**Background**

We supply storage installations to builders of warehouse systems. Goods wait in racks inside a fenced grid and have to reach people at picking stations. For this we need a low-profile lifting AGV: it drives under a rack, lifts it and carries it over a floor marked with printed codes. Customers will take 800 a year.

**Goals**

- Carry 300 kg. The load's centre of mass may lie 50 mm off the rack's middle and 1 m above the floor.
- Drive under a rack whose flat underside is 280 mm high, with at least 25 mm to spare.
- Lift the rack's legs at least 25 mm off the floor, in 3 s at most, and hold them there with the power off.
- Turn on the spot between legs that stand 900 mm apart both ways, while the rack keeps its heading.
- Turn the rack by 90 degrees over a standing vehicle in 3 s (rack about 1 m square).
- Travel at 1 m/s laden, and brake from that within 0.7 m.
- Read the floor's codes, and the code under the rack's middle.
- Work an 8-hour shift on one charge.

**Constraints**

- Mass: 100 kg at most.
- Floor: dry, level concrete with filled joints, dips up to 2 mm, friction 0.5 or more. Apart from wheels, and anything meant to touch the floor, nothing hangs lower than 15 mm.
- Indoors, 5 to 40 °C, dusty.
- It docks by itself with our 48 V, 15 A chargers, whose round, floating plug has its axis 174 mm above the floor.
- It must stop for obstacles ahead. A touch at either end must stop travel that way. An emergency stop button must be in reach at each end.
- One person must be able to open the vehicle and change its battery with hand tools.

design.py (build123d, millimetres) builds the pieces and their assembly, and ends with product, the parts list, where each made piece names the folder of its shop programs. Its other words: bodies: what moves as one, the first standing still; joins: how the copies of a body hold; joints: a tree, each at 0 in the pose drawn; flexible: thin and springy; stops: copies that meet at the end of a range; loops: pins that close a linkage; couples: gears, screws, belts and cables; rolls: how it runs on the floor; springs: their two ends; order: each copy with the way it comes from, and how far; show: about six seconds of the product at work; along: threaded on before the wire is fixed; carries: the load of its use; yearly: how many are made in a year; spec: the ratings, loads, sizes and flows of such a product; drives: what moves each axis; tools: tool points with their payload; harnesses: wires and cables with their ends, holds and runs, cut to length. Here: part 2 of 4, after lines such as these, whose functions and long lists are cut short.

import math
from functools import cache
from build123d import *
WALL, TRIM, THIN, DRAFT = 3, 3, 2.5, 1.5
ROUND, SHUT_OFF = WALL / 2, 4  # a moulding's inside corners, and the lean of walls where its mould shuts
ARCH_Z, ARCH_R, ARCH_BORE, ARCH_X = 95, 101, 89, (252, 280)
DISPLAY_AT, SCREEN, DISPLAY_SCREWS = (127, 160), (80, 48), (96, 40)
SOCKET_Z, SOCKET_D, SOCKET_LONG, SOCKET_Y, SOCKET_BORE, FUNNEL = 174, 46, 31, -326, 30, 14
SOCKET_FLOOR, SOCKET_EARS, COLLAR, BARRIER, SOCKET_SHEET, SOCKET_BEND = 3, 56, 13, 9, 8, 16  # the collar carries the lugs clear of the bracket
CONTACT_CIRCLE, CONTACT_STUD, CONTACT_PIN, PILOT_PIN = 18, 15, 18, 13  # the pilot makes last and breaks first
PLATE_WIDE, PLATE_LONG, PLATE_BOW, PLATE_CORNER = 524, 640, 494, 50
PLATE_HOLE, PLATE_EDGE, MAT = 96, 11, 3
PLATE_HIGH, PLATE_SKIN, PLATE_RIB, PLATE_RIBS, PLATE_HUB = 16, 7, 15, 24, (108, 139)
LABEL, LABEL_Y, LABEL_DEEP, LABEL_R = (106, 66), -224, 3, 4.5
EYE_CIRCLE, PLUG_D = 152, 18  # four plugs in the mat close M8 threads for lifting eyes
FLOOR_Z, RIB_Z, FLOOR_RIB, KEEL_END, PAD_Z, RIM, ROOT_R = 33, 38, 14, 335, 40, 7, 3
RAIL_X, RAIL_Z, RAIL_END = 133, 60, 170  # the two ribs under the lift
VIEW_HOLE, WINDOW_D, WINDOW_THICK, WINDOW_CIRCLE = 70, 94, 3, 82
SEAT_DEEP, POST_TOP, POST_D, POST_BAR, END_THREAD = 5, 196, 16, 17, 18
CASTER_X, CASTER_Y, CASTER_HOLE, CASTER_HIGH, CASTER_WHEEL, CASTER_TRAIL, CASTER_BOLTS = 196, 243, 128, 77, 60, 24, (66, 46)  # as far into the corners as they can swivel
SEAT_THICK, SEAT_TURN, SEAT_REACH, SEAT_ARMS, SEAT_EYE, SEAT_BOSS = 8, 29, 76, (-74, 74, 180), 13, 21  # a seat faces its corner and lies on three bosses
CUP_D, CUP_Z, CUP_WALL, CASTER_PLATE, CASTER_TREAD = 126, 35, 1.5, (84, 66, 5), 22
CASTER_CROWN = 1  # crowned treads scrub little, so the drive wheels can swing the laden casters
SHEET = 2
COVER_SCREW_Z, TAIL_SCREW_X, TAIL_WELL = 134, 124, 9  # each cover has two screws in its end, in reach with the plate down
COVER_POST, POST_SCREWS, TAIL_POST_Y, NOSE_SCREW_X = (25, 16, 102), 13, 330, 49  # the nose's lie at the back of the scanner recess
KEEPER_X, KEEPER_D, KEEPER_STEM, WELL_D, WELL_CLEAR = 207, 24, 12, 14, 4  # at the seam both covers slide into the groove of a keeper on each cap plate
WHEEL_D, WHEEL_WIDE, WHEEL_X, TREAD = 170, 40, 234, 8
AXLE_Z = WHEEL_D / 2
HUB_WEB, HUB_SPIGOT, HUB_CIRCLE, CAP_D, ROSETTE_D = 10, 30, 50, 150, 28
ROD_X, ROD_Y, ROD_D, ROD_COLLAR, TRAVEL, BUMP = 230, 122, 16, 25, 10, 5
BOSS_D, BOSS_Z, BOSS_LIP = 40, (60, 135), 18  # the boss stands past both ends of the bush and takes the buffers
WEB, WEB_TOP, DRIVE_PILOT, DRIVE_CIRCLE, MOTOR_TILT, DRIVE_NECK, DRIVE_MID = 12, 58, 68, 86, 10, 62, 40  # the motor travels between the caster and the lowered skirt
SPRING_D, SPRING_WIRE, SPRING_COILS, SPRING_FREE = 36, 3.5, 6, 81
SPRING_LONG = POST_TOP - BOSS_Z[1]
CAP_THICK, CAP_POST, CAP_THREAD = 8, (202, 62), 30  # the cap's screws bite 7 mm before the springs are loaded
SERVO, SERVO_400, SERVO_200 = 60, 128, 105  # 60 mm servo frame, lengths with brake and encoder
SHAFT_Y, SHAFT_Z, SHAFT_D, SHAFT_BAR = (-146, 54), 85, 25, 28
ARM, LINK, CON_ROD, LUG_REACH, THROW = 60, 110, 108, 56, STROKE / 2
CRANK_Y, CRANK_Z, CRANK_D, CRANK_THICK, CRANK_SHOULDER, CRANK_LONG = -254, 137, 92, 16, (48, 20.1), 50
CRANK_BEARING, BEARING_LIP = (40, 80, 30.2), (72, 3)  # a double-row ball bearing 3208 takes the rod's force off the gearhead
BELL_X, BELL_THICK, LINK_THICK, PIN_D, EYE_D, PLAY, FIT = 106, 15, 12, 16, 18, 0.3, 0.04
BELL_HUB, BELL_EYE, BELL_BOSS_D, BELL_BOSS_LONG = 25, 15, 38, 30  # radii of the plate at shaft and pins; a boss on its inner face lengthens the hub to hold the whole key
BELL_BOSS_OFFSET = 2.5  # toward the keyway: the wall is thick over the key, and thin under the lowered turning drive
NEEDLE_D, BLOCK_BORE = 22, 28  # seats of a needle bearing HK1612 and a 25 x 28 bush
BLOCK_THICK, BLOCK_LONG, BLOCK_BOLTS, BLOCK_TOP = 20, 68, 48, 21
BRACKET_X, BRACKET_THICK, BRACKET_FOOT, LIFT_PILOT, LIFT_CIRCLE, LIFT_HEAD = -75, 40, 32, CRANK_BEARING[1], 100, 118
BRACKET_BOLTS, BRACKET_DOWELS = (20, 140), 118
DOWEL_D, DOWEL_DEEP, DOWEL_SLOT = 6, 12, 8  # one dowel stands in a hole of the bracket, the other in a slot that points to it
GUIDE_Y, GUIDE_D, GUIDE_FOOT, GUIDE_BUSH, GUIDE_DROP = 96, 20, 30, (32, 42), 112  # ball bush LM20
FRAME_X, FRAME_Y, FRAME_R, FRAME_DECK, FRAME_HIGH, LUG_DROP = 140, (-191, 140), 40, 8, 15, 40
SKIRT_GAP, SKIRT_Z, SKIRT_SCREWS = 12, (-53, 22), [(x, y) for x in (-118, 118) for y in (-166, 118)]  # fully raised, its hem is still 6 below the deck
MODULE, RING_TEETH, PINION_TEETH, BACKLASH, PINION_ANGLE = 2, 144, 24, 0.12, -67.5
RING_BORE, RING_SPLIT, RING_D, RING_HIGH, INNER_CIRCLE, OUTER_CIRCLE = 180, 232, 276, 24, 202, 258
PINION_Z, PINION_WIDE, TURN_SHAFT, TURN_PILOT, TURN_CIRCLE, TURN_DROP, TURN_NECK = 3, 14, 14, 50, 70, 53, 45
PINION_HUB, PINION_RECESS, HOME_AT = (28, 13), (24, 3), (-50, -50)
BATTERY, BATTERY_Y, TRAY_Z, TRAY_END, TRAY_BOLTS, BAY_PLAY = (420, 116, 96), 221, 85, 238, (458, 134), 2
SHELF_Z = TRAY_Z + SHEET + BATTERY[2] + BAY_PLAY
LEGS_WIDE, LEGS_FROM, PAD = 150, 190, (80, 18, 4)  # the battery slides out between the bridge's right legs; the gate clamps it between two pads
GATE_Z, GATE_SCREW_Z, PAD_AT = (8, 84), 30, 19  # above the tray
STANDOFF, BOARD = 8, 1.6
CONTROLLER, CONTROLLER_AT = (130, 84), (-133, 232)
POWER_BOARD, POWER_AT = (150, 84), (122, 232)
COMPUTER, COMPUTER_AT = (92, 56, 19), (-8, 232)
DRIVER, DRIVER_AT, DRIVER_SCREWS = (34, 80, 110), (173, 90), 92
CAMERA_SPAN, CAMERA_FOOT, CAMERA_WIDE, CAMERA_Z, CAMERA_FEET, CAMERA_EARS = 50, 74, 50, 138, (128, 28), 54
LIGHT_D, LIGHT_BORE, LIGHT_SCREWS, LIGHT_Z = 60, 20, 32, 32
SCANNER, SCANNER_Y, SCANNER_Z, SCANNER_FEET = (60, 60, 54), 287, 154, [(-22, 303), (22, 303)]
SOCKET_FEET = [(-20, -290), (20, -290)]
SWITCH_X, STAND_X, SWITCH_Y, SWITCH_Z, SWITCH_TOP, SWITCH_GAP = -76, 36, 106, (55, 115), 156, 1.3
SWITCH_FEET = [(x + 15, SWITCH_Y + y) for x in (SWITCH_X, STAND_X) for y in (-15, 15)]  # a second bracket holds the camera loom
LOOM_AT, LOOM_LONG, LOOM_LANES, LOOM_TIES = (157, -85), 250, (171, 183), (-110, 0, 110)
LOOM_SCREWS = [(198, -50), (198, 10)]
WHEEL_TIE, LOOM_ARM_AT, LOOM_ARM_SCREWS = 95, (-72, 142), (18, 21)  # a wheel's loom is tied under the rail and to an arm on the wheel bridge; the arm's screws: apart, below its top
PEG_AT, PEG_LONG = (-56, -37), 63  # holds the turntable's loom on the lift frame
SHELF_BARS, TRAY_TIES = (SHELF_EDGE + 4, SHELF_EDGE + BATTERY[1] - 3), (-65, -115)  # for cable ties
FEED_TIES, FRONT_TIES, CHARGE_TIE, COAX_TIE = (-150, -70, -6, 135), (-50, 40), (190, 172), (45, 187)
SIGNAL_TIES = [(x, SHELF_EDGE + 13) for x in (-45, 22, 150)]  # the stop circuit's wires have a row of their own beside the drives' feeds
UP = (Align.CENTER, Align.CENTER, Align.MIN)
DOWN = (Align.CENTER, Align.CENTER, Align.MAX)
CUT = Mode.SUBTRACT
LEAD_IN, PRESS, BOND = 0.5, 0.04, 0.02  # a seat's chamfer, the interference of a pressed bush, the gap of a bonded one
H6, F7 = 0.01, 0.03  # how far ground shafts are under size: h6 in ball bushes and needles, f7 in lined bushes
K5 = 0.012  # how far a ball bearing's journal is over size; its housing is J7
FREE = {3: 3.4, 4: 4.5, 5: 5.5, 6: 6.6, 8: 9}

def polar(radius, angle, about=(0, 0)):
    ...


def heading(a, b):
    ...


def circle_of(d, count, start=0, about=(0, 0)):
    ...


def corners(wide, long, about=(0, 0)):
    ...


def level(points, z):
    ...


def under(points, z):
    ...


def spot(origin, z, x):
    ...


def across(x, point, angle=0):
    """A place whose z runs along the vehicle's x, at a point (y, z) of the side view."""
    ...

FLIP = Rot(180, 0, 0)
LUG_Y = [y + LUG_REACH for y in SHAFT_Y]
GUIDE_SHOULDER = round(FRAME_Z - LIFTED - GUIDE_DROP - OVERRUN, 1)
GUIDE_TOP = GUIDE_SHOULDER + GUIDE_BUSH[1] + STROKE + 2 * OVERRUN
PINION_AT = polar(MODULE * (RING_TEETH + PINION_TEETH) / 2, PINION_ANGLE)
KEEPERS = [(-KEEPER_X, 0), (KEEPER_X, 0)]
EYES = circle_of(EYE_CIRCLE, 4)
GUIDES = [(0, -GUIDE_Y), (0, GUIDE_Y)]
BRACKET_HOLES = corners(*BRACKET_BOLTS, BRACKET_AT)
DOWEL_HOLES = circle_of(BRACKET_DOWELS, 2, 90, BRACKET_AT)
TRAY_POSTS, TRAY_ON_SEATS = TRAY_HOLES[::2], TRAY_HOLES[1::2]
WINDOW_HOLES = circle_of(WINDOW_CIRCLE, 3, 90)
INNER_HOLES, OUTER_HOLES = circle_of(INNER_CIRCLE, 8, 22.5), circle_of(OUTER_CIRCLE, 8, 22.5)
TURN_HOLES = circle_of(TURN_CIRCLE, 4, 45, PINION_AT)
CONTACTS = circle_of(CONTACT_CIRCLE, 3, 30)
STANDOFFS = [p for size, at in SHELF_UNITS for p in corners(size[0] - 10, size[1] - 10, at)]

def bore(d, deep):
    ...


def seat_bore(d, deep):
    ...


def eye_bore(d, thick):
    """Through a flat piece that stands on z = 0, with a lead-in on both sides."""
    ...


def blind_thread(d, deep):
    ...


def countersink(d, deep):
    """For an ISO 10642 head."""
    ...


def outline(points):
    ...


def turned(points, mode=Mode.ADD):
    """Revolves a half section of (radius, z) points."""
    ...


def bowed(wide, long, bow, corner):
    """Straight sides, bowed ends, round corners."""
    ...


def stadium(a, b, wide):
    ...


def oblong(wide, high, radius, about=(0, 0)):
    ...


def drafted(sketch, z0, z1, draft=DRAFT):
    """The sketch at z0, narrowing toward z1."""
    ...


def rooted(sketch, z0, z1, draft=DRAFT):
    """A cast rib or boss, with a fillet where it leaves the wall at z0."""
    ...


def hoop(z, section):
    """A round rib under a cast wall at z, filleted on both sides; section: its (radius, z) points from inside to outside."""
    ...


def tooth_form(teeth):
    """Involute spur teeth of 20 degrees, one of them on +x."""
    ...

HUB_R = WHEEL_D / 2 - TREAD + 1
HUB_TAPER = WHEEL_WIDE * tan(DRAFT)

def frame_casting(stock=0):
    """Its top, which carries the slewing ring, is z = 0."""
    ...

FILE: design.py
def make_lift_frame():
    with BuildPart() as frame:
        add(frame_casting())
        with Locations(*INNER_HOLES):
            bore(8, 25)
        with Locations(*SKIRT_SCREWS[1::2]):
            blind_thread(4, 10)
        with Locations(*SKIRT_SCREWS[::2]):
            bore(4, FRAME_DECK)
        with Locations(*WINDOW_HOLES):
            bore(3, FRAME_DECK)
        with Locations(HOME_AT):
            bore(8, FRAME_DECK + 1)  # M8 x 1
        with Locations(*under([PEG_AT], -PEG_LONG)):
            blind_thread(4, 10)
        with Locations(*under([PINION_AT], -FRAME_HIGH)):
            seat_bore(TURN_PILOT, FRAME_HIGH)
        with Locations(*TURN_HOLES):
            countersink(5, FRAME_HIGH)
        with Locations(*under(GUIDES, -GUIDE_DROP)):
            seat_bore(*GUIDE_BUSH)
            bore(GUIDE_BUSH[0] - 4, GUIDE_DROP + 5)
        with Locations(*[across(0, (y, -LUG_DROP)) for y in LUG_Y]):
            with Locations((0, 0, -BELL_X), (0, 0, BELL_X + BELL_THICK)):
                bore(PIN_D, BELL_THICK)
    return frame.part


def plate_plan(inset=0):
    return bowed(PLATE_WIDE - 2 * inset, PLATE_LONG - 2 * inset, PLATE_BOW - inset, PLATE_CORNER - inset)


PLATE_PILOT = (RING_SPLIT - 0.1, 2)


def plate_casting(stock=0):
    """Its top is z = 0."""
    inner, outer = PLATE_HUB
    low = -PLATE_HIGH - PLATE_PILOT[1]
    with BuildPart() as ribs:
        add([rooted(stadium(polar(outer - 8, a), polar(420, a), 9), -PLATE_SKIN, -PLATE_RIB, 5) for a in [(k + 0.5) * 360 / PLATE_RIBS for k in range(PLATE_RIBS)]])
        extrude(plate_plan(5), -PLATE_HIGH, mode=Mode.INTERSECT)
        turned([(0, 0), (430, 0), (430, 1 - PLATE_EDGE), (255, 1 - PLATE_EDGE), (180, -PLATE_RIB - 1), (0, -PLATE_RIB - 1)], Mode.INTERSECT)
    with BuildPart() as casting:
        add(drafted(plate_plan(), 0, -PLATE_EDGE, 3))
        fillet(casting.edges().group_by(Axis.Z)[0], 3)
        with BuildPart(mode=CUT) as hollow:
            add(drafted(plate_plan(9), -PLATE_EDGE - 1, -PLATE_SKIN, 5))
            fillet(hollow.edges().group_by(Axis.Z)[-1], 3)
        add(ribs.part)
        seat = [(outer - 0.2, low)] if stock else [(PLATE_PILOT[0] / 2, low), (PLATE_PILOT[0] / 2, -PLATE_HIGH), (outer, -PLATE_HIGH)]
        hoop(-PLATE_SKIN, [(inner, low), *seat])
        add(rooted(stadium((0, 0), (0, 0), PLATE_HOLE + 16), -PLATE_SKIN, low, 3))
        add(rooted(stadium(HOME_AT, HOME_AT, 18), -PLATE_SKIN, -PLATE_HIGH - stock, 3))
        add([rooted(stadium(polar(PLATE_HOLE / 2 + 6, a), polar(inner + 4, a), 18), -PLATE_SKIN, 0.5 - PLATE_HIGH, 3) for a in range(0, 360, 90)])
        add(drafted(stadium((0, 0), (0, 0), PLATE_HOLE + 1), low - 1, 0), mode=CUT)
    return casting.part


def make_top_plate():
    with BuildPart() as plate:
        add(plate_casting())
        extrude(oblong(*LABEL, LABEL_R, (0, LABEL_Y)), -LABEL_DEEP, mode=CUT)
        with Locations(*OUTER_HOLES):
            countersink(8, PLATE_HIGH)
        with Locations(HOME_AT):
            bore(6, PLATE_HIGH)
        with Locations(*EYES):
            bore(8, PLATE_HIGH)
    return plate.part


def make_plate_mat():
    with BuildPart() as mat:
        with BuildSketch():
            add(plate_plan(0.5))
            Circle(PLATE_HOLE / 2, mode=CUT)
            with Locations(*EYES):
                Circle(PLUG_D / 2 + 0.5, mode=CUT)
            add(oblong(*LABEL, LABEL_R, (0, LABEL_Y)), mode=CUT)
        extrude(amount=MAT)
    return mat.part


def make_mat_plug():
    with BuildPart() as plug:
        Cylinder(PLUG_D / 2, MAT - 1, align=UP)
    return plug.part


def make_label_insert():
    with BuildPart() as label:
        extrude(oblong(LABEL[0] - 6, LABEL[1] - 6, 3), 1)
    return label.part


# ================================================================ wheels and suspension
def make_tread():
    with BuildPart() as tread:
        with BuildSketch(Plane.XZ) as half:
            with BuildLine():
                crown = ThreePointArc((AXLE_Z - 1, 0), (AXLE_Z, WHEEL_WIDE / 2), (AXLE_Z - 1, WHEEL_WIDE))
                Polyline(crown @ 1, (HUB_R - HUB_TAPER, WHEEL_WIDE), (HUB_R, 0), crown @ 0)
            make_face()
            fillet(half.vertices().group_by(Axis.X)[-1], 2.5)
        revolve(axis=Axis.Z)
    return tread.part


CAP_FACE = WHEEL_WIDE + 1
CAP_OUTSIDE = [(r, CAP_FACE + z) for r, z in ((3.5, 0), (18, 0), (22, 2.5), (46, 2.5), (50, 0), (58, 0), (62, 3), (CAP_D / 2 - 2, 3))]


def make_hub_cap():
    rim, face, root = CAP_D / 2, CAP_FACE, (6.2, CAP_FACE - THIN)
    inside = [(r, z - THIN) for r, z in CAP_OUTSIDE[:0:-1]]
    with BuildPart() as cap:
        with BuildSketch(Plane.XZ) as half:
            add(outline([*CAP_OUTSIDE, (rim - 0.1, face + 1.5), (rim, face + 0.5), *inside[1:], root, (5.6, HUB_WEB), (3.9, HUB_WEB)]))
            fillet([v for v in half.vertices() if root[0] < v.X < rim - 1 and abs(v.Y - face) < 1 or math.dist((v.X, v.Y), root) < 0.1], ROUND)
        revolve(axis=Axis.Z)
    return cap.part


ROSETTE = [(3.3, 0), (ROSETTE_D / 2, 0), (ROSETTE_D / 2, 2), (ROSETTE_D / 2 - 3, 4), (3.3, 4)]


def make_hub_rosette():
    with BuildPart() as rosette:
        turned(ROSETTE)
        with Locations((0, 0, 4)):
            countersink(6, 4)
    return rosette.part


def stepped(*steps, lead=0.5):
    """The half section of a shaft of (diameter, up to z) steps, with a lead-in at both ends."""
    points, z = [], 0
    for d, top in steps:
        points += [(d / 2, z), (d / 2, top)]
        z = top
    (first, _), (last, _) = points[0], points[-1]
    return [(0, 0), (first - lead, 0), (first, lead), *points[1:-1], (last, z - lead), (last - lead, z), (0, z)]


SEAT_Z = PAD_Z - SEAT_DEEP
ROD = stepped((ROD_D - H6, BOSS_Z[1] + TRAVEL + BUMP - SEAT_Z), (ROD_COLLAR, POST_TOP - SEAT_Z))
POST = stepped((POST_D - 0.06, SEAT_DEEP + 1), (POST_BAR, POST_TOP - SEAT_Z))
GUIDE = stepped((POST_D - FIT, SEAT_DEEP - 0.5), (GUIDE_FOOT, GUIDE_SHOULDER - SEAT_Z - 0.5), (GUIDE_D - H6, GUIDE_TOP - SEAT_Z - 0.5))


def pillar(section, top_thread):
    with BuildPart() as part:
        turned(section)
        with Locations(FLIP):
            blind_thread(8, END_THREAD)
        with Locations((0, 0, section[-1][1])):
            blind_thread(8, top_thread)
    return part.part


def make_suspension_rod():
    return pillar(ROD, CAP_THREAD)


def make_cap_post():
    return pillar(POST, CAP_THREAD)


POST_CROSS_HOLE = spot((0, COVER_POST[1] / 2, COVER_SCREW_Z - PAD_Z), (0, 1, 0), (1, 0, 0))
POST_THREAD = 13


def make_cover_post():
    with BuildPart() as post:
        Box(*COVER_POST, align=UP)
        with Locations(*under(circle_of(POST_SCREWS, 2), 0)):
            blind_thread(5, POST_THREAD)
        with Locations(POST_CROSS_HOLE):
            bore(4, COVER_POST[1])
    return post.part


KEEPER_NECK = WELL_CLEAR + WALL + PLAY
KEEPER_HIGH = KEEPER_NECK + WALL
KEEPER_GROOVE = [(KEEPER_D / 2, WELL_CLEAR - 1.2), (KEEPER_D / 2 - 3, WELL_CLEAR), (KEEPER_STEM / 2, WELL_CLEAR), (KEEPER_STEM / 2, KEEPER_NECK), (KEEPER_D / 2 - 3, KEEPER_NECK), (KEEPER_D / 2, KEEPER_NECK + 1.2)]
KEEPER = [(FREE[5] / 2, 0), (KEEPER_D / 2, 0), *KEEPER_GROOVE, (KEEPER_D / 2, KEEPER_HIGH), (FREE[5] / 2, KEEPER_HIGH)]


def make_cover_keeper():
    with BuildPart() as keeper:
        turned(KEEPER)
    return keeper.part


def make_guide_post():
    return pillar(GUIDE, END_THREAD)


def tube(inner, outer, long):
    with BuildPart() as part:
        with BuildSketch():
            Circle(outer / 2)
            Circle(inner / 2, mode=CUT)
        extrude(amount=long)
    return part.part


BUFFER = (ROD_D + 0.5, 38, BOSS_Z[0] - TRAVEL - PAD_Z)
BUMP_RING = (ROD_D + 0.5, ROD_COLLAR, BUMP)


def make_buffer_ring():
    return tube(*BUFFER)


def make_bump_ring():
    return tube(*BUMP_RING)


def make_spring():
    return tube(SPRING_D - 2 * SPRING_WIRE, SPRING_D, SPRING_LONG)


CAP_BOLTS, CAP_LOOM_HOLES = ([(x, side * y) for x, y in points for side in (-1, 1)] for points in ([(ROD_X, ROD_Y), CAP_POST], LOOM_SCREWS))
CAP_THREADS = KEEPERS[1:]


def make_cap_plate():
    """It has the holes of both sides; its screws lie flush, as the covers slide over it."""
    half = [(ARCH_X[0], ROD_Y + 20), (ROD_X - 20, ROD_Y + 20), (190, 100)]
    with BuildPart() as cap:
        with BuildSketch() as flat:
            add(outline(half + [(x, -y) for x, y in half[::-1]]))
            fillet(flat.vertices(), 8)
            add(stadium((226, -55), (226, 55), 22), mode=CUT)
            with Locations(*CAP_THREADS):
                Circle(5 / 2, mode=CUT)
            with Locations(*CAP_LOOM_HOLES):
                Circle(4 / 2, mode=CUT)
        extrude(amount=CAP_THICK)
        with Locations(*level(CAP_BOLTS, CAP_THICK)):
            countersink(8, CAP_THICK)
    return cap.part


# ================================================================ lift linkage
SHAFT_HALF = RAIL_X + BLOCK_THICK / 2
SHOULDER_X = BELL_X - BELL_BOSS_LONG
CROSS_SHAFT = stepped((SHAFT_D - F7, SHAFT_HALF - SHOULDER_X), (SHAFT_BAR, SHAFT_HALF + SHOULDER_X), (SHAFT_D - F7, 2 * SHAFT_HALF), lead=1)
KEY, CRANK_KEY, KEY_DEEP, KEYWAY_TO = (8, 7, 40), (8, 7, 45), 4, 15.8  # DIN 6885 for a 25 mm shaft
SMALL_KEY, SMALL_KEY_DEEP, SMALL_KEYWAY_TO = (5, 5, 20), 3, 9.3  # DIN 6885 for a 14 mm shaft
KEY_X = BELL_X + BELL_THICK - KEY[2] / 2
PIN_HEAD, PIN_GROOVE = (22, 3), (15.2, 1.1)  # groove to DIN 471
NEEDLE_SEAT = NEEDLE_D - PRESS / 2  # N6
LINK_GRIP = BELL_THICK + LINK_THICK + 1 + 2 * PLAY
DOUBLE_GRIP = 2 * LINK_GRIP - BELL_THICK
CRANK_GRIP = CRANK_THICK + LINK_THICK + 3 * PLAY
CRANK_PIN_SECTION = stepped(PIN_HEAD, (PIN_D - H6, PIN_HEAD[1] + CRANK_GRIP - 0.4))


def key_seat(key, floor, z):
    extrude(Plane((floor, 0, z), x_dir=(0, 0, 1), z_dir=(1, 0, 0)) * stadium((key[0] / 2 - key[2] / 2, 0), (key[2] / 2 - key[0] / 2, 0), key[0]), key[1] + 3, mode=CUT)


def make_cross_shaft():
    with BuildPart() as shaft:
        turned(CROSS_SHAFT)
        for x in (-KEY_X, KEY_X):
            key_seat(KEY, SHAFT_D / 2 - KEY_DEEP, SHAFT_HALF + x)
    return shaft.part


def tapered_arm(hub, eye, pin):
    way, open_by = heading((0, 0), pin), math.degrees(math.acos((hub - eye) / math.hypot(*pin)))
    with BuildSketch() as arm:
        add(outline([polar(hub, way - open_by), polar(eye, way - open_by, pin), polar(eye, way + open_by, pin), polar(hub, way + open_by)]))
        Circle(hub)
        with Locations(pin):
            Circle(eye)
    return arm.sketch


def lever(hub, eye, pins, thick):
    """A keyed hub with a tapered arm to each pin."""
    with BuildPart() as part:
        with BuildSketch() as flat:
            for pin in pins:
                add(tapered_arm(hub, eye, pin))
            fillet([v for v in flat.vertices() if v.X > 1 and abs(v.X - v.Y) < 0.1], 10)
            Rectangle(KEYWAY_TO, KEY[0], align=(Align.MIN, Align.CENTER), mode=CUT)
        extrude(amount=thick)
        eye_bore(SHAFT_D, thick)
        with Locations(*pins):
            eye_bore(PIN_D, thick)
    return part.part


def make_bell_crank():
    return lever(BELL_HUB, BELL_EYE, [(ARM, 0), (0, ARM)], BELL_THICK)


def make_bell_crank_boss():
    """Its free end bears on the shaft's shoulder. Bore and keyway are cut through boss and bell crank as one, after welding."""
    with BuildPart() as boss:
        with Locations((BELL_BOSS_OFFSET, 0)):
            Cylinder(BELL_BOSS_D / 2, BELL_BOSS_LONG, align=UP)
        chamfer(boss.edges().filter_by(GeomType.CIRCLE), LEAD_IN)
        eye_bore(SHAFT_D, BELL_BOSS_LONG)
        Box(KEYWAY_TO, KEY[0], BELL_BOSS_LONG, align=(Align.MIN, Align.CENTER, Align.MIN), mode=CUT)
    return boss.part


CRANK_SECTION = stepped((CRANK_D, CRANK_THICK), CRANK_SHOULDER, (CRANK_BEARING[0] + K5, CRANK_LONG))
SET_SCREW_HOLE, SET_SCREW_SUNK = across(CRANK_D / 2, (0, CRANK_THICK / 2)), 18


def make_crank():
    with BuildPart() as crank:
        turned(CRANK_SECTION)
        eye_bore(SHAFT_D, CRANK_LONG)
        Box(KEYWAY_TO, KEY[0], CRANK_LONG, align=(Align.MIN, Align.CENTER, Align.MIN), mode=CUT)
        with Locations(Pos(-THROW, 0) * FLIP):
            seat_bore(PIN_D - PRESS, CRANK_LONG)
        with Locations(SET_SCREW_HOLE):  # over the key
            bore(FREE[6], SET_SCREW_SUNK)
            bore(6, CRANK_D / 2 - 10)
    return crank.part


def rod(long, first_eye=EYE_D):
    with BuildPart() as part:
        with BuildSketch() as flat:
            Rectangle(long, 15, align=(Align.MIN, Align.CENTER))
            for x, d in ((0, first_eye), (long, EYE_D)):
                with Locations((x, 0)):
                    Circle(d / 2 + 6)
            fillet([v for v in flat.vertices() if abs(v.Y) > 1], 12)
        extrude(amount=LINK_THICK)
        for x, d in ((0, first_eye), (long, EYE_D)):
            with Locations((x, 0)):
                eye_bore(d, LINK_THICK)
    return part.part


def make_lift_link():
    return rod(LINK)


def make_tie_rod():
    return rod(SHAFT_Y[1] - SHAFT_Y[0])


def make_connecting_rod():
    return rod(CON_ROD, NEEDLE_SEAT)


def pin_section(grip, groove=True):
    head, d = PIN_HEAD[1], PIN_D - F7
    recess = [(d, head + grip), (PIN_GROOVE[0], head + grip + PIN_GROOVE[1])] if groove else []
    return stepped(PIN_HEAD, *recess, (d, head + grip + 3.5))


def pin(grip):
    with BuildPart() as part:
        turned(pin_section(grip))
    return part.part


def make_link_pin():
    return pin(LINK_GRIP)


def make_double_pin():
    return pin(DOUBLE_GRIP)


def make_crank_pin():
    """It is pressed into the crank through the rod's needle bearing."""
    with BuildPart() as part:
        turned(CRANK_PIN_SECTION)
    return part.part

def block_outline():
    with BuildSketch() as flat:
        with Locations((0, RAIL_Z - SHAFT_Z)):
            Rectangle(BLOCK_LONG, SHAFT_Z - RAIL_Z + BLOCK_TOP, align=(Align.CENTER, Align.MIN))
        chamfer(flat.vertices().group_by(Axis.Y)[-1], 2)
    return flat.sketch


def make_bearing_block():
    with BuildPart() as block:
        extrude(block_outline(), BLOCK_THICK)
        eye_bore(BLOCK_BORE, BLOCK_THICK)
        with Locations(*[spot((x, BLOCK_TOP, BLOCK_THICK / 2), (0, 1, 0), (1, 0, 0)) for x in (-BLOCK_BOLTS / 2, BLOCK_BOLTS / 2)]):
            bore(FREE[8], 50)
    return block.part


BRACKET_SOLE = PAD_Z - CRANK_Z


def bracket_outline():
    """It stands on two feet, with a gap between them."""
    sole, foot, toe = BRACKET_SOLE, BRACKET_SOLE + BRACKET_FOOT, BRACKET_BOLTS[1] / 2 + 10
    half = [(50, sole + 16), (50, sole), (toe, sole), (toe, foot), (52, foot), (48, 48)]
    with BuildSketch() as flat:
        add(outline(half + [(-x, y) for x, y in half[::-1]]))
        fillet([v for v in flat.vertices() if v.Y > sole + 1 and abs(v.X) < toe - 1], 10.5)
    return flat.sketch


def on_sole(points):
    return [spot((y - CRANK_Y, BRACKET_SOLE, x - BRACKET_X), (0, -1, 0), (1, 0, 0)) for x, y in points]


def dowel_slot(grow=0):
    return stadium(*circle_of(DOWEL_SLOT - DOWEL_D, 2), DOWEL_D + 2 * grow)


def make_lift_bracket():
    """One bore centres both the crank's bearing and the gearhead, whose pilot holds the bearing against the lip."""
    with BuildPart() as bracket:
        extrude(bracket_outline(), BRACKET_THICK)
        with Locations((0, 0, BRACKET_THICK)):
            seat_bore(LIFT_PILOT, BRACKET_THICK - BEARING_LIP[1])
            bore(BEARING_LIP[0], BRACKET_THICK)
            with Locations(*circle_of(LIFT_CIRCLE, 4, 45)):
                blind_thread(6, END_THREAD)
        with Locations(*on_sole(BRACKET_HOLES)):
            bore(FREE[8], BRACKET_FOOT)
        hole, slot = on_sole(DOWEL_HOLES)
        with Locations(hole):
            seat_bore(DOWEL_D, DOWEL_DEEP)
        extrude(slot * dowel_slot(), -DOWEL_DEEP, mode=CUT)
        chamfer(bracket.edges(Select.LAST).group_by(Axis.Y)[0], LEAD_IN)
    return bracket.part


PINION_LONG = PINION_HUB[1] + PINION_WIDE


def make_pinion():
    with BuildPart() as pinion:
        turned(stepped((PINION_HUB[0], PINION_LONG)))
        extrude(Pos(0, 0, PINION_HUB[1]) * tooth_form(PINION_TEETH), PINION_WIDE, dir=(0, 0, 1))
        with Locations(FLIP):
            seat_bore(TURN_SHAFT, PINION_LONG)
        Box(SMALL_KEYWAY_TO, SMALL_KEY[0] + FIT, PINION_LONG, align=(Align.MIN, Align.CENTER, Align.MIN), mode=CUT)
        with Locations((0, 0, PINION_LONG)):
            bore(*PINION_RECESS)  # the end screw lies sunk
    return pinion.part


# ================================================================ sheet metal; the inner radius of a bend is one thickness, unless given
def folded(middle, thick, wide, radius=None):
    """A strip along y whose middle follows the (x, z) points."""
    with BuildPart() as strip:
        with BuildSketch(Plane.XZ):
            with BuildLine() as line:
                FilletPolyline(*middle, radius=(radius or thick) + thick / 2)
            trace(line.line, thick)
        extrude(amount=wide / 2, both=True)
    return strip.part


def hat(span, high, foot, thick):
    """The middle line of a hat section: half its clear span, its clear height, half its length over the feet."""
    half = [(foot, thick / 2), (span + thick / 2, thick / 2), (span + thick / 2, high + thick / 2)]
    return [(-x, z) for x, z in half] + half[::-1]


def angle(foot, high, thick):
    return [(foot, thick / 2), (thick / 2, thick / 2), (thick / 2, high)]


BAY = (BATTERY[0] / 2 + BAY_PLAY, SHELF_Z - TRAY_Z - SHEET)
BAY_WIDE = BATTERY[1] + 2 * BAY_PLAY
SHELF_LINE = hat(*BAY, TRAY_END, SHEET)
GATE_HOLES = circle_of(TRAY_BOLTS[1] + 1, 2, 0, (0, GATE_SCREW_Z))
CAMERA_LINE = hat(CAMERA_SPAN, CAMERA_Z - PAD_Z, CAMERA_FOOT, SHEET)
TRAY_LINE = [(x * (BAY_WIDE + SHEET) / 2, z) for x, z in ((-1, 26), (-1, SHEET / 2), (1, SHEET / 2), (1, 26))]
SCANNER_LINE = angle(28, SCANNER_Z + 25 - PAD_Z, SHEET)
SOCKET_LINE = angle(54, SOCKET_Z + 25 - PAD_Z, SOCKET_SHEET)
SWITCH_LINE = angle(23, SWITCH_TOP - PAD_Z, SHEET)
LOOM_LINE = angle(47, 14, SHEET)
LOOM_ARM_LINE, LOOM_ARM_TIE = angle(54, 29, SHEET), DRIVE_MID + 2
LOOM_ARM_SEATS = [across(SHEET, p) for p in circle_of(LOOM_ARM_SCREWS[0], 2, 0, (0, LOOM_ARM_SCREWS[1]))]
SCANNER_SCREWS, CLINCH = (40, 36), {4: (5.4, 7.9, 2)}  # a clinch nut's hole, diameter and height
SHELF_TIES = [(x, SHELF_BARS[0] + 5) for x in FEED_TIES] + [(x, SHELF_BARS[1] - 5) for x in FRONT_TIES] + circle_of(14, 2, 0, CHARGE_TIE) + [p for at in (COAX_TIE, *SIGNAL_TIES) for p in circle_of(8, 2, 90, at)]


def seat_eyes(hand):
    return [polar(SEAT_REACH, hand * SEAT_TURN + a) for a in SEAT_ARMS]


def seat_threads(hand):
    x, y = TRAY_ON_SEATS[-1]
    return {6: corners(*CASTER_BOLTS), 5: [(x - CASTER_X, hand * (y - CASTER_Y))]}


def make_caster_seat(hand):
    """The caster is changed from below. Both hands are one blank, sunk from either face; at the front they carry the battery tray."""
    hub, tray_eye = 40, 8
    with BuildPart() as seat:
        with BuildSketch():
            add(oblong(*CASTER_PLATE[:2], 10))
            for eye in seat_eyes(hand):
                add(tapered_arm(hub, SEAT_EYE, eye))
            add(tapered_arm(hub, tray_eye, *seat_threads(hand)[5]))
            Circle(10, mode=CUT)  # over the caster's king pin
        extrude(amount=SEAT_THICK)
        for d, points in seat_threads(hand).items():
            with Locations(*level(points, SEAT_THICK)):
                bore(d, SEAT_THICK)
        with Locations(*level(seat_eyes(hand), SEAT_THICK)):
            countersink(8, SEAT_THICK)
    return seat.part


def make_battery_tray():
    """Its length lies along y."""
    with BuildPart() as tray:
        add(folded(TRAY_LINE, SHEET, 2 * BAY[0] - 8))
        with BuildSketch():
            Rectangle(BATTERY[1] - 2 * SHEET, 2 * TRAY_END)
            with Locations(*circle_of(TRAY_END + BAY[0], 2, 90)):
                RectangleRounded(LEGS_WIDE, TRAY_END - BAY[0], 2)
        extrude(amount=SHEET)
        with BuildSketch():
            RectangleRounded(86, 200, 10)
            with Locations(*corners(*TRAY_BOLTS[::-1])):
                Circle(FREE[5] / 2)
        extrude(amount=SHEET, mode=CUT)
        for x in TRAY_TIES:
            extrude(Plane.YZ * oblong(8, 4, 1, (-x, 18)), -BATTERY[1], mode=CUT)
    return tray.part


def make_electronics_bridge():
    """It spans the battery and carries the boards."""
    top = SHELF_Z - TRAY_Z
    with BuildPart() as shelf:
        add(folded(SHELF_LINE, SHEET, LEGS_WIDE))
        for side in (-1, 1):
            extrude(oblong(2 * LEGS_FROM, 60, 4, (0, side * (BATTERY[1] / 2 + 30))), top, mode=CUT)
        extrude(oblong(60, BAY_WIDE, 1, (BAY[0] - 2 * SHEET + 30, 0)), top, mode=CUT)  # the battery's way out
        with Locations(*level(corners(*TRAY_BOLTS), SHEET)):
            bore(FREE[5], SHEET)
        with Locations(*[across(BAY[0] + SHEET, p) for p in GATE_HOLES]):
            bore(CLINCH[4][0], SHEET)
        with Locations((0, -BATTERY_Y, top)):
            with Locations(*STANDOFFS):
                bore(4.2, SHEET)
            with Locations(*SHELF_TIES):
                Box(8, 4, SHEET, align=DOWN, mode=CUT)
        extrude(Plane.YZ * battery_window(), -TRAY_END, mode=CUT)
    return shelf.part


def battery_window():
    """For the socket in each end of the battery."""
    return oblong(76, 42, 8, (0, 53))


def make_battery_gate():
    with BuildPart() as gate:
        with BuildSketch():
            add(oblong(LEGS_WIDE, GATE_Z[1] - GATE_Z[0], 4, (0, sum(GATE_Z) / 2)))
            add(battery_window(), mode=CUT)
            with Locations(*GATE_HOLES):
                Circle(FREE[4] / 2, mode=CUT)
        extrude(amount=SHEET)
    return gate.part


def make_camera_bridge():
    with BuildPart() as bridge:
        add(folded(CAMERA_LINE, SHEET, CAMERA_WIDE))
        with Locations(*level(corners(*CAMERA_FEET), SHEET)):
            bore(FREE[4], SHEET)
        with Locations(*level(circle_of(CAMERA_EARS, 2), CAMERA_Z - PAD_Z + SHEET)):
            bore(FREE[4], SHEET)
        extrude(Plane.YZ * oblong(26, 60, 6, (0, 50)), CAMERA_FOOT, both=True, mode=CUT)
    return bridge.part


def make_scanner_bracket():
    with BuildPart() as bracket:
        add(folded(SCANNER_LINE, SHEET, 70))
        with Locations(*[(y - SCANNER_Y + SHEET, x, SHEET) for x, y in SCANNER_FEET]):
            bore(FREE[4], SHEET)
        with BuildSketch(Plane.YZ):
            with Locations(*corners(*SCANNER_SCREWS, (0, SCANNER_Z - PAD_Z))):
                SlotOverall(7, FREE[4], rotation=90)  # to level the scan plane
        extrude(amount=SHEET, mode=CUT)
    return bracket.part


SOCKET_THREADS = circle_of(SOCKET_EARS, 2, 0, (0, SOCKET_Z - PAD_Z))
SOCKET_FOOT_HOLES = [Pos(y - SOCKET_Y, x, SOCKET_SHEET) for x, y in SOCKET_FEET]


def make_socket_bracket():
    """It bears the wheels' full push, should the charger's plug miss."""
    with BuildPart() as bracket:
        add(folded(SOCKET_LINE, SOCKET_SHEET, 68, SOCKET_BEND))
        with Locations(*SOCKET_FOOT_HOLES):
            bore(FREE[8], SOCKET_SHEET)
        with Locations(across(SOCKET_SHEET, (0, SOCKET_Z - PAD_Z))):
            bore(2 * COLLAR_R + 0.6, SOCKET_SHEET)
        with Locations(*[across(SOCKET_SHEET, p) for p in SOCKET_THREADS]):
            bore(4, SOCKET_SHEET)
    return bracket.part


def make_switch_bracket():
    with BuildPart() as bracket:
        add(folded(SWITCH_LINE, SHEET, 44))
        with Locations(*[(x - SWITCH_X, y - SWITCH_Y, SHEET) for x, y in SWITCH_FEET[:2]]):
            bore(FREE[4], SHEET)
        with Locations(*[across(SHEET, (0, z - PAD_Z)) for z in SWITCH_Z]):
            bore(8.4, SHEET)
        extrude(Plane.YZ * oblong(8, 4, 1, (0, SWITCH_TOP - PAD_Z - 7)), SHEET, mode=CUT)  # for a cable tie
    return bracket.part


def make_loom_rail():
    """Its flange keeps the looms off the lift. It has the holes of both sides."""
    x0, y0 = LOOM_AT
    half_lane = (LOOM_LANES[1] - LOOM_LANES[0]) / 2
    with BuildPart() as rail:
        add(folded(LOOM_LINE, SHEET, LOOM_LONG))
        with BuildSketch():
            with Locations(*[(x - x0, side * (y - y0)) for x, y in LOOM_SCREWS for side in (-1, 1)]):
                Circle(FREE[4] / 2)
            with Locations(*[(LOOM_LANES[0] - x0 + k * half_lane, y) for k in (-1, 1, 3) for y in (*LOOM_TIES, -WHEEL_TIE, WHEEL_TIE)]):
                SlotOverall(8, 2.5, rotation=90)
        extrude(amount=SHEET, mode=CUT)
    return rail.part


def make_loom_arm():
    """It reaches over the wheel's servo and takes the suspension's pull off the plugs."""
    with BuildPart() as arm:
        add(folded(LOOM_ARM_LINE, SHEET, 32))
        with BuildSketch():
            with Locations(*circle_of(10, 2, 0, (LOOM_ARM_TIE, 0))):
                SlotOverall(8, 2.5, rotation=90)
        extrude(amount=SHEET, mode=CUT)
        with Locations(*LOOM_ARM_SEATS):
            bore(FREE[4], SHEET)
    return arm.part


def make_camera_window():
    with BuildPart() as pane:
        with BuildSketch():
            Circle(WINDOW_D / 2)
            with Locations(*WINDOW_HOLES):
                Circle(FREE[3] / 2, mode=CUT)
        extrude(amount=WINDOW_THICK)
    return pane.part


# ================================================================ charging socket and boards
COLLAR_R = SOCKET_BORE / 2 + THIN
SOCKET_CORING = [(COLLAR_R, 0), (COLLAR_R + 0.3, SOCKET_LONG - FUNNEL + 1), (SOCKET_D / 2 - THIN, SOCKET_LONG - FUNNEL + 1), (SOCKET_D / 2 - THIN + 0.3, 0)]


def make_socket_body():
    """A funnel centres the charger's floating plug, and a rib keys it; behind, three barriers part the lugs."""
    r, inner, floor, throat = SOCKET_D / 2, SOCKET_BORE / 2, SOCKET_FLOOR - COLLAR, SOCKET_LONG - FUNNEL
    with BuildPart() as body:
        turned([(0, -COLLAR), (COLLAR_R - 0.3, -COLLAR), (COLLAR_R, 0), (r + 0.3, 0), (r - 0.3, SOCKET_LONG), (0, SOCKET_LONG)])
        add(drafted(stadium(*circle_of(SOCKET_EARS, 2), 12), 0, SOCKET_FLOOR))
        turned([(0, floor), (inner - 0.4, floor), (inner, throat), (r - 1.5, SOCKET_LONG), (0, SOCKET_LONG)], CUT)
        turned(SOCKET_CORING, CUT)
        add(drafted(oblong(3, 5, 0.8, (0, inner - 1)), floor, throat - 2, 0.8))
        add([drafted(stadium(polar(-1, a), polar(COLLAR_R - 2, a), 2), -COLLAR, -COLLAR - BARRIER) for a in (90, 210, 330)])
        with Locations(*level(circle_of(SOCKET_EARS, 2), SOCKET_FLOOR)):
            bore(FREE[4], SOCKET_FLOOR)
        with Locations(*level(CONTACTS, floor)):
            bore(5.2, SOCKET_FLOOR)
    return body.part


def contact_section(long):
    return stepped((5, CONTACT_STUD), (10, CONTACT_STUD + 2), (6, CONTACT_STUD + long), lead=0.6)


def make_charging_contact():
    with BuildPart() as contact:
        turned(contact_section(CONTACT_PIN))
    return contact.part


def make_pilot_contact():
    with BuildPart() as contact:
        turned(contact_section(PILOT_PIN))
    return contact.part


def bare_board(size):
    with BuildPart() as board:
        with BuildSketch():
            Rectangle(*size)
            with Locations(*corners(size[0] - 10, size[1] - 10)):
                Circle(3.2 / 2, mode=CUT)
        extrude(amount=BOARD)
    return board.part


def make_controller_board():
    return bare_board(CONTROLLER)


def make_power_board():
    return bare_board(POWER_BOARD)


def make_light_ring():
    with BuildPart() as board:
        with BuildSketch():
            Circle(LIGHT_D / 2)
            Circle(LIGHT_BORE / 2, mode=CUT)
            with Locations(*circle_of(LIGHT_SCREWS, 2)):
                Circle(3.2 / 2, mode=CUT)
        extrude(amount=BOARD)
    return board.part


# ================================================================ standard parts
def screw(standard, d, long):
    small = {3: 2, 4: 2.5, 5: 3, 6: 4, 8: 5}[d]
    shank = [(0, -long), (0.4 * d, -long), (d / 2, 0.1 * d - long)]
    with BuildPart() as part:
        if standard == 4762:
            r, top, key = {4: 7, 5: 8.5, 6: 10, 8: 13}[d] / 2, d, {4: 3, 5: 4, 6: 5, 8: 6}[d]
            turned([*shank, (d / 2, 0), (r, 0), (r, top - 0.5), (r - 0.5, top), (0, top)])
        elif standard == 7380:
            r, top, key = {3: 5.7, 4: 7.6, 5: 9.5, 6: 10.5, 8: 14}[d] / 2, 0.55 * d, small
            turned([*shank, (d / 2, 0), (r, 0), (r, 0.2 * top), (0.78 * r, 0.68 * top), (0.48 * r, top), (0, top)])
        else:
            top, key = 0, small
            turned([*shank, (d / 2, -0.62 * d), (1.12 * d, 0), (0, 0)])
        with BuildSketch(Plane.XY.offset(top)):
            RegularPolygon(key / 2, 6, major_radius=False)
        extrude(amount=-0.4 * d, mode=CUT)
    return part.part


def tapping_screw(d, long):
    r, top = {2.9: (2.8, 2.2), 3.5: (3.3, 2.9)}[d]
    with BuildPart() as part:
        turned([(0, -long), (d / 2 - 0.65, -long), (d / 2, 1 - long), (d / 2, 0), (r, 0), (r, top - 0.8), (r - 1, top), (0, top)])
    return part.part


def make_set_screw():
    with BuildPart() as part:
        turned([(0, -10), (2.4, -10), (3, -9.4), (3, 0), (0, 0)])
        with BuildSketch():
            RegularPolygon(1.5, 6, major_radius=False)
        extrude(amount=-3, mode=CUT)
    return part.part


def nut(d, flats, high):
    with BuildPart() as part:
        with BuildSketch():
            RegularPolygon(flats / 2, 6, major_radius=False)
            Circle(d / 2, mode=CUT)
        extrude(amount=high)
    return part.part


def clinch_nut(d):
    shank, outer, high = CLINCH[d]
    with BuildPart() as part:
        turned([(d / 2, -0.9), (shank / 2, -0.9), (shank / 2, 0), (outer / 2, 0), (outer / 2, high), (d / 2, high)])
    return part.part


def make_lock_nut():
    with BuildPart() as part:
        add(nut(4, 7, 3.2))
        turned([(2, 3.2), (3.3, 3.2), (2.8, 5), (2, 5)])
    return part.part


def make_dowel():
    with BuildPart() as dowel:
        turned(stepped((DOWEL_D, 20)))
    return dowel.part


def parallel_key(key):
    with BuildPart() as part:
        with BuildSketch(Plane.YZ):
            SlotOverall(key[2], key[0], rotation=90)
        extrude(amount=key[1])
    return part.part


def ball_bush(inner, outer, long):
    return tube(inner + H6, outer - BOND, long)


def make_crank_bearing():
    inner, outer, wide = CRANK_BEARING
    with BuildPart() as ring:
        add(tube((inner + outer) / 2, outer, wide))
        with Locations((0, 0, wide / 4), (0, 0, 3 * wide / 4)):
            Torus((inner + outer) / 4, 5.02, mode=CUT)
    return ring.part


def make_crank_bearing_inner():
    inner, outer, wide = CRANK_BEARING
    with BuildPart() as ring:
        add(tube(inner, (inner + outer) / 2 - 0.1, wide))
        with Locations((0, 0, wide / 4), (0, 0, 3 * wide / 4)):
            Torus((inner + outer) / 4, 5)  # the rows of balls
    return ring.part


def flanged_bush(inner, outer, long, flange):
    """It is sold oversize for an H7 housing."""
    wall, r = (outer - inner) / 2, (outer + PRESS) / 2
    with BuildPart() as bush:
        turned([(inner / 2, -wall), (flange / 2, -wall), (flange / 2, 0), (r, 0), (r, long - wall - 0.6), (r - 0.3, long - wall), (inner / 2, long - wall)])
    return bush.part


def make_circlip():
    inner = PIN_GROOVE[0] / 2
    with BuildPart() as ring:
        with BuildSketch():
            with Locations((0, 0.4)):
                Circle(inner + 1.8)
            with Locations((0, -inner)):
                Rectangle(10, 7)
            Circle(inner, mode=CUT)
            Rectangle(3.3, 15, align=(Align.CENTER, Align.MAX), mode=CUT)
            with Locations((-3.3, -9.4), (3.3, -9.4)):
                Circle(1.7 / 2, mode=CUT)
        extrude(amount=1)
    return ring.part


# ================================================================ units bought complete
PLUGS = {  # across, thick, how far it goes in
    "JST XH 2": (7.3, 5.7, 5), "JST XH 4": (12.3, 5.7, 5), "JST XH 6": (17.3, 5.7, 5), "JST GH 2": (3.7, 4.2, 3), "JST GH 4": (6.2, 4.2, 3), "JST PHD 10": (11.8, 5, 4.5),
    "Micro-Fit 2x3": (9.9, 6.9, 6), "Mini-Fit 2x3": (13.8, 9.6, 9), "MR60": (19, 8, 8), "XT90": (21, 10, 10), "SMA": (8, 8, 4),
}
ROUND_PINS = {"XT90": (-5.5, 5.5), "SMA": (0,)}
PX, NX, PY, NY, PZ, NZ = (1, 0, 0), (-1, 0, 0), (0, 1, 0), (0, -1, 0), (0, 0, 1), (0, 0, -1)
SOCKETS = {  # of each unit, in its own coordinates: plug, mouth, way out, row of pins
    "Wheel servo": {"power": ("Mini-Fit 2x3", (37.5, 11, 96), NZ, PY), "encoder": ("Micro-Fit 2x3", (37.5, -11, 96), NZ, PY)},
    "Lift servo": {"power": ("Mini-Fit 2x3", (41, 0, 91), PX, PY), "encoder": ("Micro-Fit 2x3", (41, 0, 112), PX, PY)},
    "Turn servo": {"power": ("Mini-Fit 2x3", (41, 0, 66), PX, PY), "encoder": ("Micro-Fit 2x3", (41, 0, 86), PX, PY)},
    "Servo drive": {
        "power A": ("Mini-Fit 2x3", (-8, -27, 110), PZ, PY), "encoder A": ("Micro-Fit 2x3", (8, -27, 110), PZ, PY),
        "power B": ("Mini-Fit 2x3", (-8, 3, 110), PZ, PY), "encoder B": ("Micro-Fit 2x3", (8, 3, 110), PZ, PY),
        "supply": ("MR60", (8, 28, 110), PZ, PY), "bus": ("JST PHD 10", (-8, 28, 110), PZ, PY),
    },
    "Battery": {"power": ("XT90", (210, 0, 46), PX, PY), "bus": ("JST XH 4", (-210, 0, 46), NX, PY)},
    "Camera": {"data": ("JST GH 4", (0, 21, 14), PY, PX), "light": ("JST GH 2", (0, -21, 10), NY, PX)},
    "Stop button": {"plug": ("JST XH 4", (0, 0, -22), NZ, PX)},
    "Push button": {"plug": ("JST XH 2", (0, 0, -18), NZ, PX)},
    "Key switch": {"plug": ("JST XH 2", (0, 0, -16), NZ, PX)},
    "Display": {"plug": ("JST XH 4", (-12, 0, -14), NZ, PX)},
    "Laser scanner": {"plug": ("JST XH 6", (0, 6, 27), PZ, PX)},
    "Navigation computer": {
        "host": ("JST XH 4", (-34, 0, 12), NX, PY), "display": ("JST XH 4", (22, 28, 12), PY, PX),
        "upper camera": ("JST GH 4", (14, -28, 11), NY, PX), "lower camera": ("JST GH 4", (26, -28, 11), NY, PX), "aerial": ("SMA", (-18, -28, 12), NY, PX),
    },
}


def sockets(unit):
    for plug, at, out, row in SOCKETS[unit].values():
        wide, thick, deep = PLUGS[plug]
        with Locations(spot(at, out, row)):
            Box(wide + 0.4, thick + 0.4, deep + 0.2, align=DOWN, mode=CUT)
            if plug in ROUND_PINS:
                with Locations(*[(x, 0, -1) for x in ROUND_PINS[plug]]):
                    Cylinder(1.6, deep, align=DOWN)


def square(side, corner):
    with BuildSketch() as face:
        Rectangle(side, side)
        chamfer(face.vertices(), corner)
    return face.sketch


def servo(unit, long):
    """From its flange along z: stator, brake, encoder cap."""
    with BuildPart() as motor:
        for z0, z1, side, corner in ((0, 9, SERVO, 3), (9, long - 56, SERVO, 10), (long - 56, long - 54, SERVO - 2, 10), (long - 54, long - 24, SERVO, 8), (long - 24, long, SERVO - 2, 12)):
            extrude(Pos(0, 0, z0) * square(side, corner), z1 - z0)
        with Locations(*level(circle_of(70, 4, 45), 9)):
            Cylinder(3.5, 4, align=UP)
        for _, at, out, row in SOCKETS[unit].values():
            with Locations(spot(at, out, row)):
                Box(19, 15, 20, align=DOWN)
        sockets(unit)
    return motor.part


DRIVE_THREADS = circle_of(DRIVE_CIRCLE, 18, MOTOR_TILT)
FLANGE_Z = WHEEL_X - ROD_X + WEB


def make_wheel_gearhead():
    with BuildPart() as head:
        turned([(0, -72), (35, -72), (39.5, -67), (39.5, -8), (50, -8), (50, 0), (DRIVE_PILOT / 2 - 0.02, 0), (DRIVE_PILOT / 2 - 0.02, 9), (DRIVE_PILOT / 2 - 1, 10), (31, 10), (31, 0), (0, 0)])
        extrude(Pos(0, 0, -DRIVE_MID) * Plane.YZ.location * square(SERVO, 3), DRIVE_NECK)
        with Locations(*DRIVE_THREADS):
            bore(6, 8)
    return head.part


def make_wheel_flange():
    with BuildPart() as flange:
        turned(stepped((61.9, FLANGE_Z), (HUB_SPIGOT - FIT, FLANGE_Z + HUB_WEB)))
        with Locations(*level(circle_of(HUB_CIRCLE, 6), FLANGE_Z), (0, 0, FLANGE_Z + HUB_WEB)):
            bore(6, 14)
    return flange.part


LIFT_SHAFT, LIFT_KEY_Z, LIFT_SPIGOT = 56, 31.5, BRACKET_THICK - BEARING_LIP[1] - CRANK_BEARING[2] - 0.1


def make_lift_gearhead():
    with BuildPart() as head:
        turned([(0, -100), (41, -100), (41, 0), (LIFT_PILOT / 2 - 0.02, 0), (LIFT_PILOT / 2 - 0.02, LIFT_SPIGOT - 1), (LIFT_PILOT / 2 - 1, LIFT_SPIGOT), (35, LIFT_SPIGOT), (35, 5), (15, 5), (15, 0), (0, 0)])
        extrude(square(90, 4), -10)
        extrude(Pos(0, 0, -LIFT_HEAD) * square(SERVO + 2, 3), LIFT_HEAD - 100)
        with Locations(*circle_of(LIFT_CIRCLE, 4, 45)):
            bore(FREE[6], 10)
    return head.part


def make_lift_output():
    with BuildPart() as shaft:
        turned(stepped((29.9, 6), (SHAFT_D - 0.02, LIFT_SHAFT)))
        key_seat(CRANK_KEY, SHAFT_D / 2 - KEY_DEEP, LIFT_KEY_Z)
    return shaft.part


TURN_SHOULDER = FRAME_HIGH + PINION_Z - PINION_HUB[1]
TURN_END = TURN_SHOULDER + PINION_LONG - PINION_RECESS[1] - 0.5  # the washer clamps the pinion, not the shaft
TURN_KEY_Z = (TURN_SHOULDER + TURN_END) / 2


def make_turn_gearhead():
    with BuildPart() as head:
        extrude(square(SERVO + 2, 2), -85)
        extrude(Pos(0, 0, -TURN_DROP) * Plane.YZ.location * square(SERVO, 3), -TURN_NECK)
        turned([(10, 0), (TURN_PILOT / 2 - 0.02, 0), (TURN_PILOT / 2 - 0.02, 3.5), (TURN_PILOT / 2 - 0.5, 4), (10, 4)])
        with Locations(*circle_of(TURN_CIRCLE, 4, 45)):
            bore(5, 13)
    return head.part


def make_turn_output():
    with BuildPart() as shaft:
        turned(stepped((19.9, TURN_SHOULDER), (TURN_SHAFT - 0.02, TURN_END), lead=0.3))
        key_seat(SMALL_KEY, TURN_SHAFT / 2 - SMALL_KEY_DEEP, TURN_KEY_Z)
        with Locations((0, 0, TURN_END)):
            bore(5, 14)
    return shaft.part


def make_slewing_inner():
    with BuildPart() as ring:
        turned([(RING_BORE / 2, 0.5), (RING_BORE / 2 + 0.5, 0), (RING_SPLIT / 2 - 0.05, 0), (RING_SPLIT / 2 - 0.05, RING_HIGH - 4), (RING_BORE / 2, RING_HIGH - 4)])
        with Locations((0, 0, RING_HIGH / 2)):
            Torus(RING_SPLIT / 2, 4)  # the row of balls
        with Locations(*level(INNER_HOLES, RING_HIGH - 4)):
            CounterBoreHole(FREE[8] / 2, 7.5, 8.5)
    return ring.part


def make_slewing_outer():
    with BuildPart() as ring:
        extrude(Pos(0, 0, 4) * tooth_form(RING_TEETH), PINION_WIDE - 2, dir=PZ)
        with Locations((0, 0, RING_HIGH)):
            Cylinder(RING_D / 2, 8, align=DOWN)
            bore(RING_SPLIT, RING_HIGH)
            with Locations(*OUTER_HOLES):
                bore(8, 18)
        with Locations((0, 0, RING_HIGH / 2)):
            Torus(RING_SPLIT / 2, 4.03, mode=CUT)
    return ring.part


RACE_Z = CASTER_HIGH - 10


def make_caster_plate():
    wide, long, thick = CASTER_PLATE
    with BuildPart() as plate:
        extrude(Pos(0, 0, CASTER_HIGH) * oblong(wide, long, 10), -thick)
        with Locations((0, 0, CASTER_HIGH)):
            Cylinder(31, CASTER_HIGH - RACE_Z, align=DOWN)
            bore(24, CASTER_HIGH - RACE_Z)
            bore(34, 5)
            with Locations(*corners(*CASTER_BOLTS)):
                bore(FREE[6], thick)
    return plate.part


def make_caster_fork():
    axle, crown = (-CASTER_TRAIL, CASTER_WHEEL / 2), RACE_Z - 5
    with BuildPart() as fork:
        turned([(0, crown), (28, crown), (31, crown + 2), (31, RACE_Z), (11.95, RACE_Z), (11.95, CASTER_HIGH - 5), (16.5, CASTER_HIGH - 5), (16.5, CASTER_HIGH - 1), (0, CASTER_HIGH - 1)])
        with BuildSketch(Plane.YZ):
            add(outline([(-26, crown + 1), polar(12, 175, axle), polar(12, -45, axle), (24, crown + 1)]))
            with Locations(axle):
                Circle(12)
                Circle(6.03, mode=CUT)
        extrude(amount=4.8, both=True)
    return fork.part


def make_caster_wheels():
    r, out = CASTER_WHEEL / 2, 5 + CASTER_TREAD
    shoulder = r - CASTER_CROWN
    with BuildPart() as wheels:
        with BuildSketch(Plane.XZ):
            with BuildLine():
                crown = ThreePointArc((shoulder, 7), (r, out - CASTER_TREAD / 2), (shoulder, out - 2))
                Polyline(crown @ 1, (shoulder - 2, out), (r - 8, out), (r - 9, out - 3), (6, out - 3), (6, out), (0, out), (0, 0), (6, 0), (6, 5), (shoulder - 2, 5), crown @ 0)
            make_face()
        revolve(axis=Axis.Z)
        mirror(about=Plane.XY)
    return wheels.part


def make_battery():
    with BuildPart() as battery:
        Box(*BATTERY, align=UP)
        fillet(battery.edges(), 4)
        with BuildSketch(Plane.XZ.offset(22)):  # pull handle
            with Locations((BATTERY[0] / 2, 53)):
                RectangleRounded(48, 36, 8)
                RectangleRounded(40, 28, 4, mode=CUT)
        extrude(amount=8)
        sockets("Battery")
    return battery.part


def make_battery_pad():
    with BuildPart() as pad:
        extrude(oblong(*PAD[:2], 3), PAD[2])  # squeezed to 3
    return pad.part


def make_servo_drive():
    wide, long, high = DRIVER
    with BuildPart() as drive:
        Box(*DRIVER, align=UP)
        Box(wide - 8, DRIVER_SCREWS + 10, 3, align=UP)
        with Locations(*[(x, y, 12) for x in (-wide / 2, wide / 2) for y in range(-32, 33, 8)]):
            Box(6, 4, high - 30, align=UP, mode=CUT)  # cooling fins
        with Locations(*level(circle_of(DRIVER_SCREWS, 2, 90), 3)):
            bore(FREE[4], 3)
        sockets("Servo drive")
    return drive.part


def make_navigation_computer():
    wide, long, high = COMPUTER
    with BuildPart() as computer:
        Box(wide, long, BOARD, align=UP)
        Box(wide - 24, long, high, align=UP)
        with Locations(*[(x, 0, high) for x in range(-28, 29, 7)]):
            Box(3, long - 16, 3, align=DOWN, mode=CUT)  # cooling fins
        with Locations(*level(corners(wide - 10, long - 10), BOARD)):
            bore(FREE[3], BOARD)
        sockets("Navigation computer")
    return computer.part


def make_camera():
    with BuildPart() as camera:
        extrude(oblong(CAMERA_EARS + 12, 42, 3), 3)
        extrude(oblong(42, 42, 3), 24)
        Cylinder(9, 46, align=UP)
        with Locations(*level(circle_of(LIGHT_SCREWS, 2), LIGHT_Z)):
            Cylinder(2.8, 8, align=DOWN)
            bore(3, 8)
        with Locations(*level(circle_of(CAMERA_EARS, 2), 3)):
            bore(FREE[4], 3)
        sockets("Camera")
    return camera.part


def make_laser_scanner():
    wide, long, high = SCANNER
    with BuildPart() as scanner:
        Box(wide, long / 2, high, align=(Align.CENTER, Align.MIN, Align.CENTER))
        with Locations((0, long / 2, -high / 2)):
            Cylinder(wide / 2, 18, align=UP)
            Cone(wide / 2 - 5, wide / 2 - 1, high, align=UP)  # the optical window
        with Locations(*[spot((x, 0, z), NY, PX) for x, z in corners(*SCANNER_SCREWS)]):
            bore(4, 9)
        sockets("Laser scanner")
    return scanner.part


def make_display():
    with BuildPart() as display:
        Box(SCREEN[0] + 6, SCREEN[1] + 5, 6, align=DOWN)
        with Locations((0, 0, -6)):
            Box(DISPLAY_SCREWS[0] + 8, SCREEN[1] + 6, BOARD, align=DOWN)
            with Locations((-12, 0)):
                Box(18, 10, 8, align=DOWN)
            with Locations(*corners(*DISPLAY_SCREWS)):
                bore(3.2, BOARD)
        sockets("Display")
    return display.part


def make_stop_button():
    with BuildPart() as body:
        turned([(0, -22), (7.6, -22), (7.6, -12), (8, -11.5), (8, 0), (19.5, 0), (19.5, 1.5), (12, 4), (0, 4)])
        sockets("Stop button")
    return body.part


def make_stop_head():
    with BuildPart() as head:
        turned([(0, 4), (8, 4), (8, 8), (13, 9), (13, 18), (0, 18)])
        fillet(head.edges().sort_by(Axis.Z)[-1], 5)
    return head.part


def make_push_button():
    with BuildPart() as button:
        turned([(0, -18), (7.5, -18), (8, -17.5), (8, 0), (9.5, 0), (9.5, 1), (8, 2), (6.5, 2), (6.5, 1), (6, 1), (6, 2.4), (0, 2.4)])
        sockets("Push button")
    return button.part


def make_key_switch():
    with BuildPart() as switch:
        turned([(0, -16), (5.5, -16), (6, -15.5), (6, 0), (7.5, 0), (7.5, 3), (6, 5), (0, 5)])
        with Locations((0, 0, 5)):
            Box(1.5, 7, 4, align=DOWN, mode=CUT)
        sockets("Key switch")
    return switch.part


SWITCH_LONG = 30


def make_inductive_switch():
    with BuildPart() as switch:
        turned(stepped((8, SWITCH_LONG)))
    return switch.part


def make_aerial():
    """Its lead leaves by a slot in the stud; the plug passes the cover's hole and the nut."""
    with BuildPart() as aerial:
        turned([(0, -9), (6, -9), (6, 0), (21, 0), (20, 9), (0, 9)])
        fillet(aerial.edges().sort_by(Axis.Z)[-1], 6)
    return aerial.part


MOUNT_HIGH, CLIP_EYE = 4.5, (-11, 0, -5.5)


def make_tie_mount():
    with BuildPart() as mount:
        extrude(oblong(19, 19, 2), 1.5)
        Box(9, 6, MOUNT_HIGH, align=UP)
        with Locations((0, 0, 1.5)):
            Box(5, 6, 1.8, align=UP, mode=CUT)
    return mount.part

def make_loom_clip():
    x, _, z = CLIP_EYE
    with BuildPart() as clip:
        with BuildSketch(Plane.XZ):
            add(outline([(x, 0), (x, -2.6), (6, -2.6), (6, 0)]))
            with Locations((x, z)):
                Circle(-z)
                Circle(-z - 1.3, mode=CUT)
        extrude(amount=5, both=True)
        bore(FREE[4], 2.6)
    return clip.part
